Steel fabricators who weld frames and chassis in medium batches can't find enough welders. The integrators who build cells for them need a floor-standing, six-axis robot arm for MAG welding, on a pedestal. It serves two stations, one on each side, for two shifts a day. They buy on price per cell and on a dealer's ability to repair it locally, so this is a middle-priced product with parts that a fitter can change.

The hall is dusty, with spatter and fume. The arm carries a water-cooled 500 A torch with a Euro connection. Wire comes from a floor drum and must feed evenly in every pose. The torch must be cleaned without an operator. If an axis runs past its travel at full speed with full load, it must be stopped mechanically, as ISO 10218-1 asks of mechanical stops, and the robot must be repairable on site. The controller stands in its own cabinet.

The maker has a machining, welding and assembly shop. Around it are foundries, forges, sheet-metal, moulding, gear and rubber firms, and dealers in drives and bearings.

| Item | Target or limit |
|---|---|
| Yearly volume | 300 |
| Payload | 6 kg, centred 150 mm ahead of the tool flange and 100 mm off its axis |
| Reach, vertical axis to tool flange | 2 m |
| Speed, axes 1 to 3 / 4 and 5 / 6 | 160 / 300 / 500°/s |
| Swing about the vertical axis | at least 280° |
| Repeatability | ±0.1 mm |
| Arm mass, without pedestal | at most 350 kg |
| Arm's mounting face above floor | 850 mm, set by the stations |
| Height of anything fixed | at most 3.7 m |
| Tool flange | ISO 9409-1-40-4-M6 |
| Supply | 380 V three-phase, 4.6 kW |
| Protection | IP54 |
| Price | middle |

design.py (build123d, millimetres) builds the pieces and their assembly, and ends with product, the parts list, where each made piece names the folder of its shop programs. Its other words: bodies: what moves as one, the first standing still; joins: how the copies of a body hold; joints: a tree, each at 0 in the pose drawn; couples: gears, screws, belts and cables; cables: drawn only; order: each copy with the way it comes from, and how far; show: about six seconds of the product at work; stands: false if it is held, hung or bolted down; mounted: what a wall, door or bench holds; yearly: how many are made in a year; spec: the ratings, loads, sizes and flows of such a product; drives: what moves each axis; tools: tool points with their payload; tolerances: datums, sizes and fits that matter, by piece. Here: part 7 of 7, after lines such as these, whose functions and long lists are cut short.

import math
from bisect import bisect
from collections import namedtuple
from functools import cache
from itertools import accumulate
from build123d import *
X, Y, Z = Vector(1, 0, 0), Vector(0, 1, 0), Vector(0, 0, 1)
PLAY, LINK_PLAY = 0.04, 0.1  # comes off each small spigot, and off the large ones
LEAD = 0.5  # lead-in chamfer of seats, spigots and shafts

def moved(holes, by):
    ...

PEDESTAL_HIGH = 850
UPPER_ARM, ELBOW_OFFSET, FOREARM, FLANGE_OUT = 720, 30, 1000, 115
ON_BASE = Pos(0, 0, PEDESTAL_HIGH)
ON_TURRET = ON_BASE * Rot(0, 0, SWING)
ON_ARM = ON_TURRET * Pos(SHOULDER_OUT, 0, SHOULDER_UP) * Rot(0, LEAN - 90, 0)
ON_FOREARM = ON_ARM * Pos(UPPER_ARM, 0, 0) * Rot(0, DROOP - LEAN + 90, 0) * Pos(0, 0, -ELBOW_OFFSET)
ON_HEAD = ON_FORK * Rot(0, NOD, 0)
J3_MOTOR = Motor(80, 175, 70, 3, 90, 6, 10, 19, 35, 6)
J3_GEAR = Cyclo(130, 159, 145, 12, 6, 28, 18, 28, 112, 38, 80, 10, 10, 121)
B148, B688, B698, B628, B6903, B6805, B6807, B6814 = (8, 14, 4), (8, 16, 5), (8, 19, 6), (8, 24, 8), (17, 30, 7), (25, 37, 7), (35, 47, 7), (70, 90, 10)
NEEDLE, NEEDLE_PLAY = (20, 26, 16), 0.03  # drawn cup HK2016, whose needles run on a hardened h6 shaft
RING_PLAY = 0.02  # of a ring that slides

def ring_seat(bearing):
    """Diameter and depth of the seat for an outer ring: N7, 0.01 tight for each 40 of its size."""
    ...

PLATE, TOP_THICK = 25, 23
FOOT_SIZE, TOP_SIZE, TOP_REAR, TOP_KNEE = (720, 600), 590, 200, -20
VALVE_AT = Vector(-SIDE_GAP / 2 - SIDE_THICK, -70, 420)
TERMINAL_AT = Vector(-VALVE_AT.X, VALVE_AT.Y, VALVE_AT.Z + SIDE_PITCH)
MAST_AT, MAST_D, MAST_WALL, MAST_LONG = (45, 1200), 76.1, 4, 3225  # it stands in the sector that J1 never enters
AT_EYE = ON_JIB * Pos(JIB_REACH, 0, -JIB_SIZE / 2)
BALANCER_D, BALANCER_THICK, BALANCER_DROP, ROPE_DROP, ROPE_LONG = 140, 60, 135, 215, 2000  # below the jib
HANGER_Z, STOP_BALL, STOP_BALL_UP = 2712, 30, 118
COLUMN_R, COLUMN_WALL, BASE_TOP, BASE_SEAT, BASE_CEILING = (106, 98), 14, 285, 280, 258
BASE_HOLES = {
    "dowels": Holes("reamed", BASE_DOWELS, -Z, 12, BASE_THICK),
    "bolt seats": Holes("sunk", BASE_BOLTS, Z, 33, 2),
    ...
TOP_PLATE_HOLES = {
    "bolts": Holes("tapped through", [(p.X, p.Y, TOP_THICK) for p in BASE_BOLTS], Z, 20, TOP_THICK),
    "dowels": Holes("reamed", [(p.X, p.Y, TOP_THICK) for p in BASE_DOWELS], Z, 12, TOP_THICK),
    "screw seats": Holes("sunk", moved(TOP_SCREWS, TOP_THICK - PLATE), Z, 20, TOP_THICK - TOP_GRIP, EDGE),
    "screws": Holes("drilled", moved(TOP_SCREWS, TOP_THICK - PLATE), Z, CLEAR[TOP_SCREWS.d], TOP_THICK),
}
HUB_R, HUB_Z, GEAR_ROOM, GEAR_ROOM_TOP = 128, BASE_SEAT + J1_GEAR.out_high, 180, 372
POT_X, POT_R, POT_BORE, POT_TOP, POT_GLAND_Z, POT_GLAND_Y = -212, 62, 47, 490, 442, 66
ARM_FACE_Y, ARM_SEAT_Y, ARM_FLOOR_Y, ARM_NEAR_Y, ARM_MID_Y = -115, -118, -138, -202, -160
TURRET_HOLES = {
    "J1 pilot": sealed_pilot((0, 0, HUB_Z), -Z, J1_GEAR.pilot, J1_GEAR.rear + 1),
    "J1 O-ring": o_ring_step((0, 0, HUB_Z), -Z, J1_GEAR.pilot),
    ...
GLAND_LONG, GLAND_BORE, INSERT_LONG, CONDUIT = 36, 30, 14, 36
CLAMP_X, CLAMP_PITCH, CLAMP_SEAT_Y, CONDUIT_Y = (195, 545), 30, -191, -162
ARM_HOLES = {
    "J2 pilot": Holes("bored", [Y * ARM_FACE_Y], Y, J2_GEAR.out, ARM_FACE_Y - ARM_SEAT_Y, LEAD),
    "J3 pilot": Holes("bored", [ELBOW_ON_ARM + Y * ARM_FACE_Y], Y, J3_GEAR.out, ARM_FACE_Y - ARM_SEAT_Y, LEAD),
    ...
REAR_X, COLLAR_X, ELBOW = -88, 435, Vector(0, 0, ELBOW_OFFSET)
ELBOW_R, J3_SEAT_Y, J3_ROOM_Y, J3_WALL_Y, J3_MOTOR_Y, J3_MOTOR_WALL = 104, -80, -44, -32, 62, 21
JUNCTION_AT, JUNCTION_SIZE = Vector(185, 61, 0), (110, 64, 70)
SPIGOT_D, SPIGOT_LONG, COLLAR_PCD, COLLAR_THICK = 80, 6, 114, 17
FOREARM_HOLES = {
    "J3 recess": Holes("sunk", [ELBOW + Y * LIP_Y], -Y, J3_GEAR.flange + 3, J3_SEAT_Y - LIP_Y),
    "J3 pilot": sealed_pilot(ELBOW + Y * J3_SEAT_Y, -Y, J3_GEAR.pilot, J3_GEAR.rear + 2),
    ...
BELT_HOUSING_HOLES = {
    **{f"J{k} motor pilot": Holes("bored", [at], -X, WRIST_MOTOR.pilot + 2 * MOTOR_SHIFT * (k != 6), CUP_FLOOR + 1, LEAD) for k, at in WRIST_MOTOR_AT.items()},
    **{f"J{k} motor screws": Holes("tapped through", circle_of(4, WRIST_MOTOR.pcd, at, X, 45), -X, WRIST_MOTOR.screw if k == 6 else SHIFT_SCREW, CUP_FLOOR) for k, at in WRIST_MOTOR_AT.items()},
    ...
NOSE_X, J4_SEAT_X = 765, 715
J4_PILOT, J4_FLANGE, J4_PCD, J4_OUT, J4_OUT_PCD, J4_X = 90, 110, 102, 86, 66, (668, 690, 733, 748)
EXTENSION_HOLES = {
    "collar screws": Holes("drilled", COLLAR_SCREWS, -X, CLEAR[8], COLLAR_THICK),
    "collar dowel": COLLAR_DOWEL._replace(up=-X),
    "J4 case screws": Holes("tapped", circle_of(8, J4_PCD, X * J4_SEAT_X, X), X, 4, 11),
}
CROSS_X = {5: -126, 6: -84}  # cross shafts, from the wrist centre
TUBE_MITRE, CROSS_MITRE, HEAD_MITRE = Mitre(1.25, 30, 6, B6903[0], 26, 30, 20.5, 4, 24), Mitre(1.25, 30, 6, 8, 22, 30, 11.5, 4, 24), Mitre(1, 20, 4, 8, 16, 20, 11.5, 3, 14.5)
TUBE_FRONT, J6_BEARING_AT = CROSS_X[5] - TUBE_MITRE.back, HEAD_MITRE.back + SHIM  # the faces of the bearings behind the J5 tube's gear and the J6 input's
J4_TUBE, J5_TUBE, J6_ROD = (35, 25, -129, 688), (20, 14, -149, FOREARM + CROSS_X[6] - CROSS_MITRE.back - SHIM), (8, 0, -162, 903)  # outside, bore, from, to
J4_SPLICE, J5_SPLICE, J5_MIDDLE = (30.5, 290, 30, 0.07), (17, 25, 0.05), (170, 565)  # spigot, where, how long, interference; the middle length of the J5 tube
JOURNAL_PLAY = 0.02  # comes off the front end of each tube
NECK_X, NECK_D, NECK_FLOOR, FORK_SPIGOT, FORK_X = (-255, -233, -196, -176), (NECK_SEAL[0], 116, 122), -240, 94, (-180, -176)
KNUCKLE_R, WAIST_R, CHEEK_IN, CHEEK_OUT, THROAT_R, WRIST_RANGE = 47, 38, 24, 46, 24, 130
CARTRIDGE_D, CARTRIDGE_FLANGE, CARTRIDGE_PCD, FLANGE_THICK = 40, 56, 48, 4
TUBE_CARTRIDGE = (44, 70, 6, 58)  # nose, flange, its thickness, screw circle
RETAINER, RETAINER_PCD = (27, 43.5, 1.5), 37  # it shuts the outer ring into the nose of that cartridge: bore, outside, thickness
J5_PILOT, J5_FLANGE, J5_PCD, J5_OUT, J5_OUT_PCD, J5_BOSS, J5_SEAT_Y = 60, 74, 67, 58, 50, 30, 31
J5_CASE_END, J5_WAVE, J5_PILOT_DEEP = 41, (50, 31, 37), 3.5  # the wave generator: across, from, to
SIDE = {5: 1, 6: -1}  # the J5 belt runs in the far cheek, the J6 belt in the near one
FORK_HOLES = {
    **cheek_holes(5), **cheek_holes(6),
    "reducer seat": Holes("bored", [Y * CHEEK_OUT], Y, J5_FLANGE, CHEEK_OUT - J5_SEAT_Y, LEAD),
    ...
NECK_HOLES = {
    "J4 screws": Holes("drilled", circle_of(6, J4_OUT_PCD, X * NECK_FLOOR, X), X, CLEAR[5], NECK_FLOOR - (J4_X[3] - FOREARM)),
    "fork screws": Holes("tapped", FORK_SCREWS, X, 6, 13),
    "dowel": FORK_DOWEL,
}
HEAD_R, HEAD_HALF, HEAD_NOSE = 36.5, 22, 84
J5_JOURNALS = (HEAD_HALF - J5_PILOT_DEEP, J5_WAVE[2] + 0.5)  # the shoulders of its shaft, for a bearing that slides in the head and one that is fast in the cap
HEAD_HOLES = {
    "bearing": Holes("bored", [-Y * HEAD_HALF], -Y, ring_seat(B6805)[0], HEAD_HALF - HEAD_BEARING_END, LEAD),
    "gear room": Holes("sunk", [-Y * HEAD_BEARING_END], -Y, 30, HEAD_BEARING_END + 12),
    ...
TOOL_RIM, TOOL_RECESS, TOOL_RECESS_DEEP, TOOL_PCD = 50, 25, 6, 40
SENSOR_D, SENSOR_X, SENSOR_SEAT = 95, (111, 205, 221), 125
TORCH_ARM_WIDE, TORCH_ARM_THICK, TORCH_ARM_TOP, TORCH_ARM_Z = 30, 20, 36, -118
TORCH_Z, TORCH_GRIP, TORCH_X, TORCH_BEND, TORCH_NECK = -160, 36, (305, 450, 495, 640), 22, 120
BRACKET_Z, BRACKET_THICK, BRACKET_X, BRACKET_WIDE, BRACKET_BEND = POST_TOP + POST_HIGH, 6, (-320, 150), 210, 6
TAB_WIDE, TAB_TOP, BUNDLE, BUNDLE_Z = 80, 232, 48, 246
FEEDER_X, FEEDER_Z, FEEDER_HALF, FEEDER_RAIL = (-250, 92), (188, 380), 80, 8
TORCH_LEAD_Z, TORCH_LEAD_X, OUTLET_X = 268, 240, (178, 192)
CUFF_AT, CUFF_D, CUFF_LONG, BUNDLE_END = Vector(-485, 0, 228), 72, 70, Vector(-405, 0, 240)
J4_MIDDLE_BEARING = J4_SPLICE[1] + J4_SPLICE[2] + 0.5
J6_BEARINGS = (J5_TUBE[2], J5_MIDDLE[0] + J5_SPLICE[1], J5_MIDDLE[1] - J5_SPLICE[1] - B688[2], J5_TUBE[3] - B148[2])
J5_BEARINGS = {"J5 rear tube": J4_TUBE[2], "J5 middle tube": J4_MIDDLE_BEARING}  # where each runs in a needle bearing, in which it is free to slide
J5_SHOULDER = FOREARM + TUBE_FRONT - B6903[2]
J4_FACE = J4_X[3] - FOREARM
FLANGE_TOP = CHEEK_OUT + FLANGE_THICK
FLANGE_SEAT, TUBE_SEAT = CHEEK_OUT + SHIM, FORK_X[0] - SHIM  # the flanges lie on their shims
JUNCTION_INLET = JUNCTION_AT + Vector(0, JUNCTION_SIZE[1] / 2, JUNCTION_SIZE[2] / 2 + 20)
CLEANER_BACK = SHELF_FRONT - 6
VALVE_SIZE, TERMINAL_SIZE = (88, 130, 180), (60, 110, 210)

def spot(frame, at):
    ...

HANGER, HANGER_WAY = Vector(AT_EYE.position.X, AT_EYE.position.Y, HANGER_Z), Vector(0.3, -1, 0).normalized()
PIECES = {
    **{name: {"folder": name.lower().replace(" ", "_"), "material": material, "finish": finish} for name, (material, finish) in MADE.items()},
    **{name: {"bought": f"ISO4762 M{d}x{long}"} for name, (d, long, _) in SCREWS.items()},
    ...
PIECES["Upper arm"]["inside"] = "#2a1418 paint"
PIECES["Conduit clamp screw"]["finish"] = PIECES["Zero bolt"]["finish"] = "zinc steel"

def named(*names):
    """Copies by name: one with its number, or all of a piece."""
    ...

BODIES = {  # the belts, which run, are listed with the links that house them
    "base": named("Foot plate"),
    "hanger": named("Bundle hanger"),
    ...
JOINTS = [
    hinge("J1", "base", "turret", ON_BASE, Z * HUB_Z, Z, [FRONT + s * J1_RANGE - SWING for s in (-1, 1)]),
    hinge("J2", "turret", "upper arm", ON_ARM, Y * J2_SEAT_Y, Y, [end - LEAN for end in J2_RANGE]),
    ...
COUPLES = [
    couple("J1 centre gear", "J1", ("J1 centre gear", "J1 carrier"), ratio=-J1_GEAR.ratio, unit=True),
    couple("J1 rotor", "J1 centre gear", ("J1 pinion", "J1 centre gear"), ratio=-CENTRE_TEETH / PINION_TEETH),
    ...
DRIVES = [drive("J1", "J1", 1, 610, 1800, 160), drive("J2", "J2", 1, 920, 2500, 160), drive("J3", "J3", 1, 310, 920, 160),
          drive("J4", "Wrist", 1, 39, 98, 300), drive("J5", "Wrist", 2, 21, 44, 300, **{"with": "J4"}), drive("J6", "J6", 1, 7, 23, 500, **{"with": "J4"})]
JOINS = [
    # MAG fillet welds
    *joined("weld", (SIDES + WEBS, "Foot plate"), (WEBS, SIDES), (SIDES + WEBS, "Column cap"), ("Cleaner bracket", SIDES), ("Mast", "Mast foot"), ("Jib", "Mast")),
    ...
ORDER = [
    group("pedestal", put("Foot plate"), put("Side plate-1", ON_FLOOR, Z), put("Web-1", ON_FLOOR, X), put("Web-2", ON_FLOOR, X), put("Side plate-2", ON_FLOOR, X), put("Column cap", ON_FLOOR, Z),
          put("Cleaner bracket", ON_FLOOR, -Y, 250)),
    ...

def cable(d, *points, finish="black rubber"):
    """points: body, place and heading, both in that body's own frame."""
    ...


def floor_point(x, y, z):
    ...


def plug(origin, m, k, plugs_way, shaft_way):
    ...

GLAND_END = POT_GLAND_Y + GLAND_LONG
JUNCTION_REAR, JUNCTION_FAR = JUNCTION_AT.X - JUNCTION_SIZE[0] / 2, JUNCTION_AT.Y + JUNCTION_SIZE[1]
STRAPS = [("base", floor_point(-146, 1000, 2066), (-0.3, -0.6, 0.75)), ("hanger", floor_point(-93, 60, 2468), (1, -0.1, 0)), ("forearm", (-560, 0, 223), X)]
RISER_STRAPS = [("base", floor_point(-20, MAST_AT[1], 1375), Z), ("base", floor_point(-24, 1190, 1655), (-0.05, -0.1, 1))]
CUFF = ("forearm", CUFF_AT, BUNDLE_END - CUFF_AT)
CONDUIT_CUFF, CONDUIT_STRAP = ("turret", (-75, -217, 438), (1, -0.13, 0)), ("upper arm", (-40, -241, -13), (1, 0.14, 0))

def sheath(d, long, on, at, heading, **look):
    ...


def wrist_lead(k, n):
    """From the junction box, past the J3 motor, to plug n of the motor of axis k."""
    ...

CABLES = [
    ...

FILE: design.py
    cable(CONDUIT, ("turret", (POT_X, -GLAND_END, POT_GLAND_Z), -Y), ("turret", (-95, -215, 438), (1, -0.1, 0)), ("turret", (70, -235, 448), (1, -0.08, 0.17)), ("upper arm", (-20, -238, -12), (1, 0.2, 0.1)),
          ("upper arm", (CLAMP_X[0] - 25, CONDUIT_Y, 0), X), ("upper arm", (CLAMP_X[1] + 30, CONDUIT_Y, 0), X), ("upper arm", (735, -222, -20), (1, -0.2, -0.5)),
          ("forearm", (110, -170, 150), (0.9, 1, 0.3)), ("forearm", JUNCTION_INLET, -Z)),
    *[cable(8 - 2 * n, ("forearm", (JUNCTION_AT.X - 14 + 28 * n, JUNCTION_FAR, 22), Y), ("forearm", plug(ELBOW + Y * J3_MOTOR_Y, J3_MOTOR, n, X, -Y), -X)) for n in (0, 1)],
    *[wrist_lead(k, n) for k in (4, 5, 6) for n in (0, 1)],
    cable(28, ("forearm", (TORCH_LEAD_X, 0, TORCH_LEAD_Z), X), ("forearm", (384, 0, 255), (1, 0, -0.3)), ("forearm", (651, 20, 145), (1, 0.15, -0.28)), ("forearm", (960, 80, 96), (1, 0.2, -0.15)),
          ("flange", (110, 105, 35), (0.55, 0, -1)), ("flange", (TORCH_X[0], 0, TORCH_Z), X)),
    cable(5, ("flange", (SENSOR_X[1] - 40, 0, -SENSOR_D / 2), -Z), ("flange", (SENSOR_X[2], 0, TORCH_ARM_Z - 8), (1, 0, -0.7)), ("flange", (TORCH_X[0], 0, TORCH_Z + 12), X)),
    # The bundle rises beside the mast and hangs from the balancer, which pays out as the arm draws it.
    cable(BUNDLE, ("base", floor_point(-20, MAST_AT[1], PLATE + 1), Z), *RISER_STRAPS, STRAPS[0],
          ("hanger", floor_point(-242, 720, 2356), (-0.3, -1, 0.85)), ("hanger", floor_point(-317, 380, 2619), (-0.15, -1, 0.75)), ("hanger", floor_point(*HANGER), HANGER_WAY),
          ("hanger", floor_point(-235, 88, 2600), (0.55, -0.25, -1)), STRAPS[1], STRAPS[2], CUFF, ("forearm", BUNDLE_END, CUFF[2])),
    sheath(CUFF_D, CUFF_LONG, *CUFF), *[sheath(BUNDLE + 4, 12, *strap, finish="grey plastic") for strap in RISER_STRAPS + STRAPS],
    sheath(CONDUIT + 10, 60, *CONDUIT_CUFF), sheath(CONDUIT + 6, 14, *CONDUIT_STRAP, finish="black plastic"),  # a wear sleeve, where the conduit passes the disc, and a strap at the shoulder
    *[cable(d, ("forearm", BUNDLE_END + out, CUFF[2]), ("forearm", Vector(BRACKET_X[0] - 20, 0, BUNDLE_Z) + out, X), ("forearm", Vector(-282, 0, BUNDLE_Z) + out, X))
      for d, out in ((22, Vector(0, 0, 10)), (18, Vector(0, -10, -9)), (18, Vector(0, 10, -9)))],  # current, gas and water
    cable(5, ("base", AT_EYE.position - Z * (ROPE_DROP + PEDESTAL_HIGH), -Z), ("hanger", HANGER + Z * (STOP_BALL_UP + STOP_BALL / 2 - PEDESTAL_HIGH), -Z), finish="zinc steel"),
    cable(9, ("base", floor_point(-274, 1150, PLATE + 1), Z), ("base", floor_point(-274, 1150, 1270), Z), ("base", floor_point(-128, 1180, 1427), (1, 0, 1.2)), ("base", floor_point(-60, 1178, 1630), (0, -0.15, 1)),
          ("base", floor_point(-172, 1000, 2050), (-0.35, -0.6, 0.75)), ("hanger", floor_point(-262, 800, 2262), (-0.3, -1, 0.85)), ("hanger", floor_point(-335, 380, 2590), (-0.1, -1, 0.9))),  # the wire's liner, from the drum
    cable(7, ("forearm", (-420, 0, BUNDLE_Z + 16), (1, 0, 0.5)), ("forearm", (-352, 0, 320), (0.3, 0, 1)), ("forearm", (-312, 0, 352), X), finish="grey plastic"),
    cable(6, ("forearm", (-450, -8, 205), (1, 0, -0.4)), ("forearm", (-366, -50, 165), (1, -0.3, 0)), ("forearm", (-290, -56, 205), (1, 0, 0.6)), ("forearm", (FEEDER_X[0], -50, 232), X)),  # the feeder's control lead
    cable(8, ("forearm", (125, 0, 222), X), ("forearm", (165, -8, 208), X), ("forearm", (240, -22, 250), (1, 0, 0.5)), ("forearm", (290, -10, 262), (1, 0.3, 0)), finish="#2d6fd0 plastic"),  # water to the torch
    cable(8, ("forearm", (FEEDER_X[1] - 14, -30, FEEDER_Z[0] + 16), (1, 0, -0.6)), ("forearm", (155, -30, 184), (1, 0, 0.15)), ("forearm", (254, -16, 238), (1, 0.2, 0.6)), ("forearm", (300, -4, 256), (1, 0.2, 0.2))),  # and back
    cable(16, ("base", floor_point(-225, VALVE_AT.Y - 30, VALVE_AT.Z + VALVE_SIZE[2] / 2), Z), ("base", floor_point(-272, -190, 700), (-0.1, -0.6, 1)), ("base", floor_point(-188, CLEANER_BACK - 36, 770), X)),
    cable(14, ("base", floor_point(-196, VALVE_AT.Y + VALVE_SIZE[1] / 2, 350), Y), ("base", floor_point(-196, 125, 350), Y), ("base", floor_point(-150, 185, 330), (1, 0.5, -0.6)), ("base", floor_point(-100, 215, 120), -Z),
          ("base", floor_point(-100, FOOT_SIZE[1] / 2, PLATE + 8), Y)),  # its air
    cable(20, ("base", floor_point(206, -40, TERMINAL_AT.Z - TERMINAL_SIZE[2] / 2), -Z), ("base", floor_point(206, 60, 190), (0, 0.8, -1)), ("base", floor_point(150, FOOT_SIZE[1] / 2, PLATE + 12), (-0.4, 1, 0))),
    cable(6, ("base", floor_point(196, TERMINAL_AT.Y + TERMINAL_SIZE[1] / 2, 470), Y), ("base", floor_point(196, 125, 470), Y), ("base", floor_point(150, 160, 470), -X), ("base", floor_point(-150, 160, 470), -X),
          ("base", floor_point(-196, 125, 470), -Y), ("base", floor_point(-196, VALVE_AT.Y + VALVE_SIZE[1] / 2, 470), -Y)),  # on to the valves
]


def fitted(face, skin, size, *more, third=None):
    """Datum A is the seating face, datum B the register that has this size, and datum C, if there is one, a bore across them."""
    return {"general": "ISO 2768-mK", "datums": [list(at) for at in (face, skin, third) if at is not None], "features": [{"at": list(skin), "size": size}, *more]}


def in_bore(holes, k=0):
    """A point on the skin of a bore."""
    return Vector(holes.at[k]) - holes.up * holes.depth / 2 + (Y if holes.up.X else X) * holes.d / 2


def bores(table, *names, size="H7", position=0.03):
    return [{"at": list(in_bore(table[name], k)), "size": size, "position": position} for name in names for k in range(len(table[name].at))]


def bearing_seat(size, floor, mouth):
    """A turned seat along z, open toward mouth, and its floor."""
    d, wide = ring_seat(size)
    return {"at": [d / 2, 0, floor + mouth * wide / 2], "size": "JS7", "position": 0.03}, {"at": [d / 2 - LEAD, 0, floor], "place": 0.05}


def needle_seat(start):
    return {"at": [-ring_seat(NEEDLE)[0] / 2, 0, start + NEEDLE[2] / 2], "size": [-0.015, 0]}  # N6, which sizes the cup


def raceway(name):
    return {"at": [-J5_TUBE[0] / 2, 0, J5_BEARINGS[name] + NEEDLE[2] / 2], "size": "h6", "ra": 0.2}


IN_LINE = 0.03  # what the J2 reducer allows its motor
J3_IN_LINE = 0.05  # the J3 input gear's stem, 14 by 127, takes up half of this with 15 N on the teeth
TUBE_FITS = {
    "J4 rear tube": [needle_seat(J4_TUBE[2])], "J4 front tube": [needle_seat(J4_MIDDLE_BEARING)], "J5 rear tube": [raceway("J5 rear tube")],
    "J5 front tube": [{"at": [(JOURNAL_PLAY - TUBE_MITRE.bore) / 2, 0, J5_SHOULDER + B6903[2] / 2], "size": "h7"}, {"at": [-(TUBE_MITRE.bore + J5_TUBE[0]) / 4, 0, J5_SHOULDER], "place": 0.05},
                      bearing_seat(B148, J6_BEARINGS[-1], 1)[1]],
}
TOLERANCES = {
    "Top plate": fitted((0, 0, TOP_THICK), in_bore(TOP_PLATE_HOLES["dowels"]), "H7", {"at": list(in_bore(TOP_PLATE_HOLES["dowels"], 1)), "size": "H7", "position": 0.2}),
    "Base": fitted((80, 0, BASE_SEAT), in_bore(BASE_HOLES["carrier pilot"]), "H7", *bores(BASE_HOLES, "guide seat", "dowels", "zero hole", position=0.1)),
    # The J2 and J3 input gears mesh straight with their reducers' planets: each motor pilot is finished in one set-up with the reducer's (ground in the iron, bored in the aluminium), and held to it as its datum.
    "Turret": fitted((HUB_R - 8, 0, HUB_Z), in_bore(TURRET_HOLES["J1 pilot"]), "H7", *bores(TURRET_HOLES, "centre bearing", position=0.05), *bores(TURRET_HOLES, "J1 motor pilot", position=0.07),
                     *bores(TURRET_HOLES, "J2 pilot", position=0.1), {**bores(TURRET_HOLES, "J2 motor pilot", position=IN_LINE)[0], "to": "C"}, third=in_bore(TURRET_HOLES["J2 pilot"])),
    "Upper arm": fitted((40, ARM_SEAT_Y, 0), in_bore(ARM_HOLES["J2 pilot"]), "H7", *bores(ARM_HOLES, "J3 pilot", position=0.12)),
    "Forearm housing": fitted(ELBOW + Vector(J3_GEAR.pcd / 2, J3_SEAT_Y, 0), in_bore(FOREARM_HOLES["J3 pilot"]), "H7", *bores(FOREARM_HOLES, "J3 motor pilot", "seal carrier", position=J3_IN_LINE),
                              *bores(FOREARM_HOLES, "spigot seat", size="H8", position=0.06), *bores(FOREARM_HOLES, "tube bearing", "collar dowel", position=0.06),
                              *bores(FOREARM_HOLES, "belt housing dowels", position=0.08), third=in_bore(FOREARM_HOLES["spigot seat"])),
    "Belt housing": fitted((REAR_X, 48, 40), in_bore(BELT_HOUSING_HOLES["J6 motor pilot"]), "H7"),
    "Extension": fitted([COLLAR_X, 0, 50], [COLLAR_X - 3, 0, (SPIGOT_D - LINK_PLAY) / 2], "h8", {"at": [J4_SEAT_X - 8, J4_PILOT / 2, 0], "size": "H7", "position": 0.05}, *bores(EXTENSION_HOLES, "collar dowel", position=0.04)),
    "Wrist neck": fitted([FORK_X[1], 55, 0], [FORK_X[1] - 3, FORK_SPIGOT / 2, 0], "H8", {"at": [J4_FACE - 1.5, J4_OUT / 2, 0], "size": "H7", "position": 0.05}, *bores(NECK_HOLES, "dowel")),
    "Wrist fork": fitted([FORK_X[1], 55, 0], [FORK_X[1] - 3, (FORK_SPIGOT - LINK_PLAY) / 2, 0], "h8", *bores(FORK_HOLES, "reducer seat", "dowel"),
                         {"at": [J5_PILOT / 2, -CHEEK_OUT + 10, 0], "size": "H7", "position": 0.03}, *[{"at": [CROSS_X[k], SIDE[k] * (CHEEK_OUT - 6), CARTRIDGE_D / 2], "size": "H7", "position": 0.03} for k in (5, 6)],
                         {"at": [FORK_X[0] + 10, 0, TUBE_CARTRIDGE[0] / 2], "size": "H7", "position": 0.03}, {"at": [FORK_X[0], TUBE_CARTRIDGE[3] / 2, 0], "place": 0.05},
                         *[{"at": [CROSS_X[k] + CARTRIDGE_PCD / 2, SIDE[k] * CHEEK_OUT, 0], "place": 0.05} for k in (5, 6)]),
    # These faces, the bearing's width and the gear's own length together stay within what the shims take up.
    "Cross cartridge": fitted([CARTRIDGE_PCD / 2, 0, FLANGE_SEAT], [(CARTRIDGE_D - PLAY) / 2, 0, FLANGE_SEAT - 8], "h7", *bearing_seat(B698, CROSS_MITRE.back + B698[2], -1), *bearing_seat(B698, FLANGE_TOP - B698[2], 1)),
    "Trunnion": fitted([J5_PCD / 2, 0, FLANGE_SEAT], [(J5_PILOT - PLAY) / 2, 0, FLANGE_SEAT - 8], "h7", *bearing_seat(B698, HEAD_MITRE.back + B698[2], -1), *bearing_seat(B698, FLANGE_TOP - B698[2], 1)),
    "Tube cartridge": fitted([TUBE_CARTRIDGE[3] / 2, 0, TUBE_SEAT], [(TUBE_CARTRIDGE[0] - PLAY) / 2, 0, TUBE_SEAT + 8], "h7", *bearing_seat(B6903, TUBE_FRONT - B6903[2], 1),
                             {"at": [RETAINER_PCD / 2, 0, TUBE_FRONT], "place": 0.05}),
    "J5 input cap": fitted([J5_PCD / 2, 0, J5_CASE_END], [(J5_FLANGE - RING_PLAY) / 2, 0, J5_CASE_END + 3], "h6", *bearing_seat(B698, J5_JOURNALS[1] + B698[2], -1)),
    "Wrist head": fitted((20, HEAD_HALF, 0), in_bore(HEAD_HOLES["J5 pilot"]), "H7", *bores(HEAD_HOLES, "bearing", size="JS7"), *bores(HEAD_HOLES, "J6 pilot", "input bearing", "J5 input bearing"),
                         {"at": [J6_BEARING_AT, 0, B628[1] / 2 - LEAD], "place": 0.05}),
    "Tool flange": fitted([FLANGE_OUT, TOOL_PCD / 2, 0], [FLANGE_OUT - 3, TOOL_RECESS / 2, 0], "H7", {"at": [FLANGE_OUT - 3, 0, TOOL_PCD / 2], "size": "H7", "position": 0.03}),
    **{name: fitted([(spigot + d - 1) / 4, 0, shoulder], [-(spigot + grip * (size == "h7")) / 2, 0, middle], size, *TUBE_FITS[name]) for name, d, spigot, grip, shoulder, middle, size in (
        ("J4 rear tube", J4_TUBE[0], J4_SPLICE[0], J4_SPLICE[3], J4_SPLICE[1], J4_SPLICE[1] + 10, "h7"), ("J4 front tube", J4_TUBE[0], J4_SPLICE[0], 0, J4_SPLICE[1], J4_SPLICE[1] + 10, "H7"),
        ("J5 rear tube", J5_TUBE[0], J5_SPLICE[0], J5_SPLICE[2], J5_MIDDLE[0], J5_MIDDLE[0] + 10, "h7"), ("J5 front tube", J5_TUBE[0], J5_SPLICE[0], J5_SPLICE[2], J5_MIDDLE[1], J5_MIDDLE[1] - 10, "h7"))},
    "J5 middle tube": fitted([(J5_SPLICE[0] + J5_TUBE[0] - 1) / 4, 0, J5_MIDDLE[0]], [J5_SPLICE[0] / 2, 0, J5_MIDDLE[0] + 10], "H7", {"at": [J5_SPLICE[0] / 2, 0, J5_MIDDLE[1] - 10], "size": "H7"},
                             raceway("J5 middle tube")),
    "together": [["Forearm housing", "Belt housing"], ["Torch arm", "Torch saddle"]],
}

product = {
    "name": "Six-axis arc welding robot arm on a pedestal",
    "yearly": 300,
    "pieces": PIECES,
    "bodies": BODIES,
    "joins": JOINS,
    "joints": JOINTS,
    "couples": COUPLES,
    "drives": DRIVES,
    "tools": [{"on": "Tool flange-1", "at": spot(ON_HEAD, X * FLANGE_OUT), "payload_kg": 6}],
    "cables": CABLES,
    "tolerances": TOLERANCES,
    "order": ORDER,
    "stands": False,
    "mounted": named("Foot plate", "Mast foot", "Anchor"),
    "show": [{"move": {"J2": -22, "J3": -12, "J5": 15}, "seconds": 1}, {"move": {"J1": -150, "J4": 40, "J6": 90, "balancer": 150}, "seconds": 1.8},
             {"move": {"J2": 8, "J3": -8, "J4": -25, "J5": 30, "J6": -60, "balancer": 250}, "seconds": 1.2}, {"move": {"J1": -170, "J2": 18, "J3": -24, "J5": 38, "balancer": 350}, "seconds": 1.5, "steady": True},
             {"move": {"J1": 0, "J2": -15, "J3": -10, "J4": 0, "J5": 0, "J6": 0, "balancer": 0}, "seconds": 1.8}, {"move": {"J2": 0, "J3": 0}, "seconds": 0.8}],
    # The mass is an estimate: 275 kg for the arm, 14 for feeder and torch, and 311 for pedestal, cleaner and mast.
    # 380 V is the cabinet's supply; the arm itself sees the amplifiers' 220 V and 24 V
    "spec": {"grams": 600000, "volts": 380, "watts": 4600, "ip": 54,
             "flows": [{"of": "grease", "bar": 0.3, "in": spot(ON_TURRET, moved(TURRET_HOLES["J1 grease inlet"], -10)[0]), "out": spot(ON_BASE, moved(BASE_HOLES["drain"], -11)[0]), "bore": 4},
                       *[{"of": "grease", "bar": 0.3, "in": spot(frame, moved(inlet, -13)[0]), "out": spot(ON_ARM, outlet), "bore": 4}
                         for frame, inlet, outlet in zip((ON_TURRET, ON_FOREARM), (TURRET_HOLES["J2 grease inlet"], FOREARM_HOLES["J3 grease inlet"]), moved(ARM_HOLES["grease outlets"], -9))]]},
}
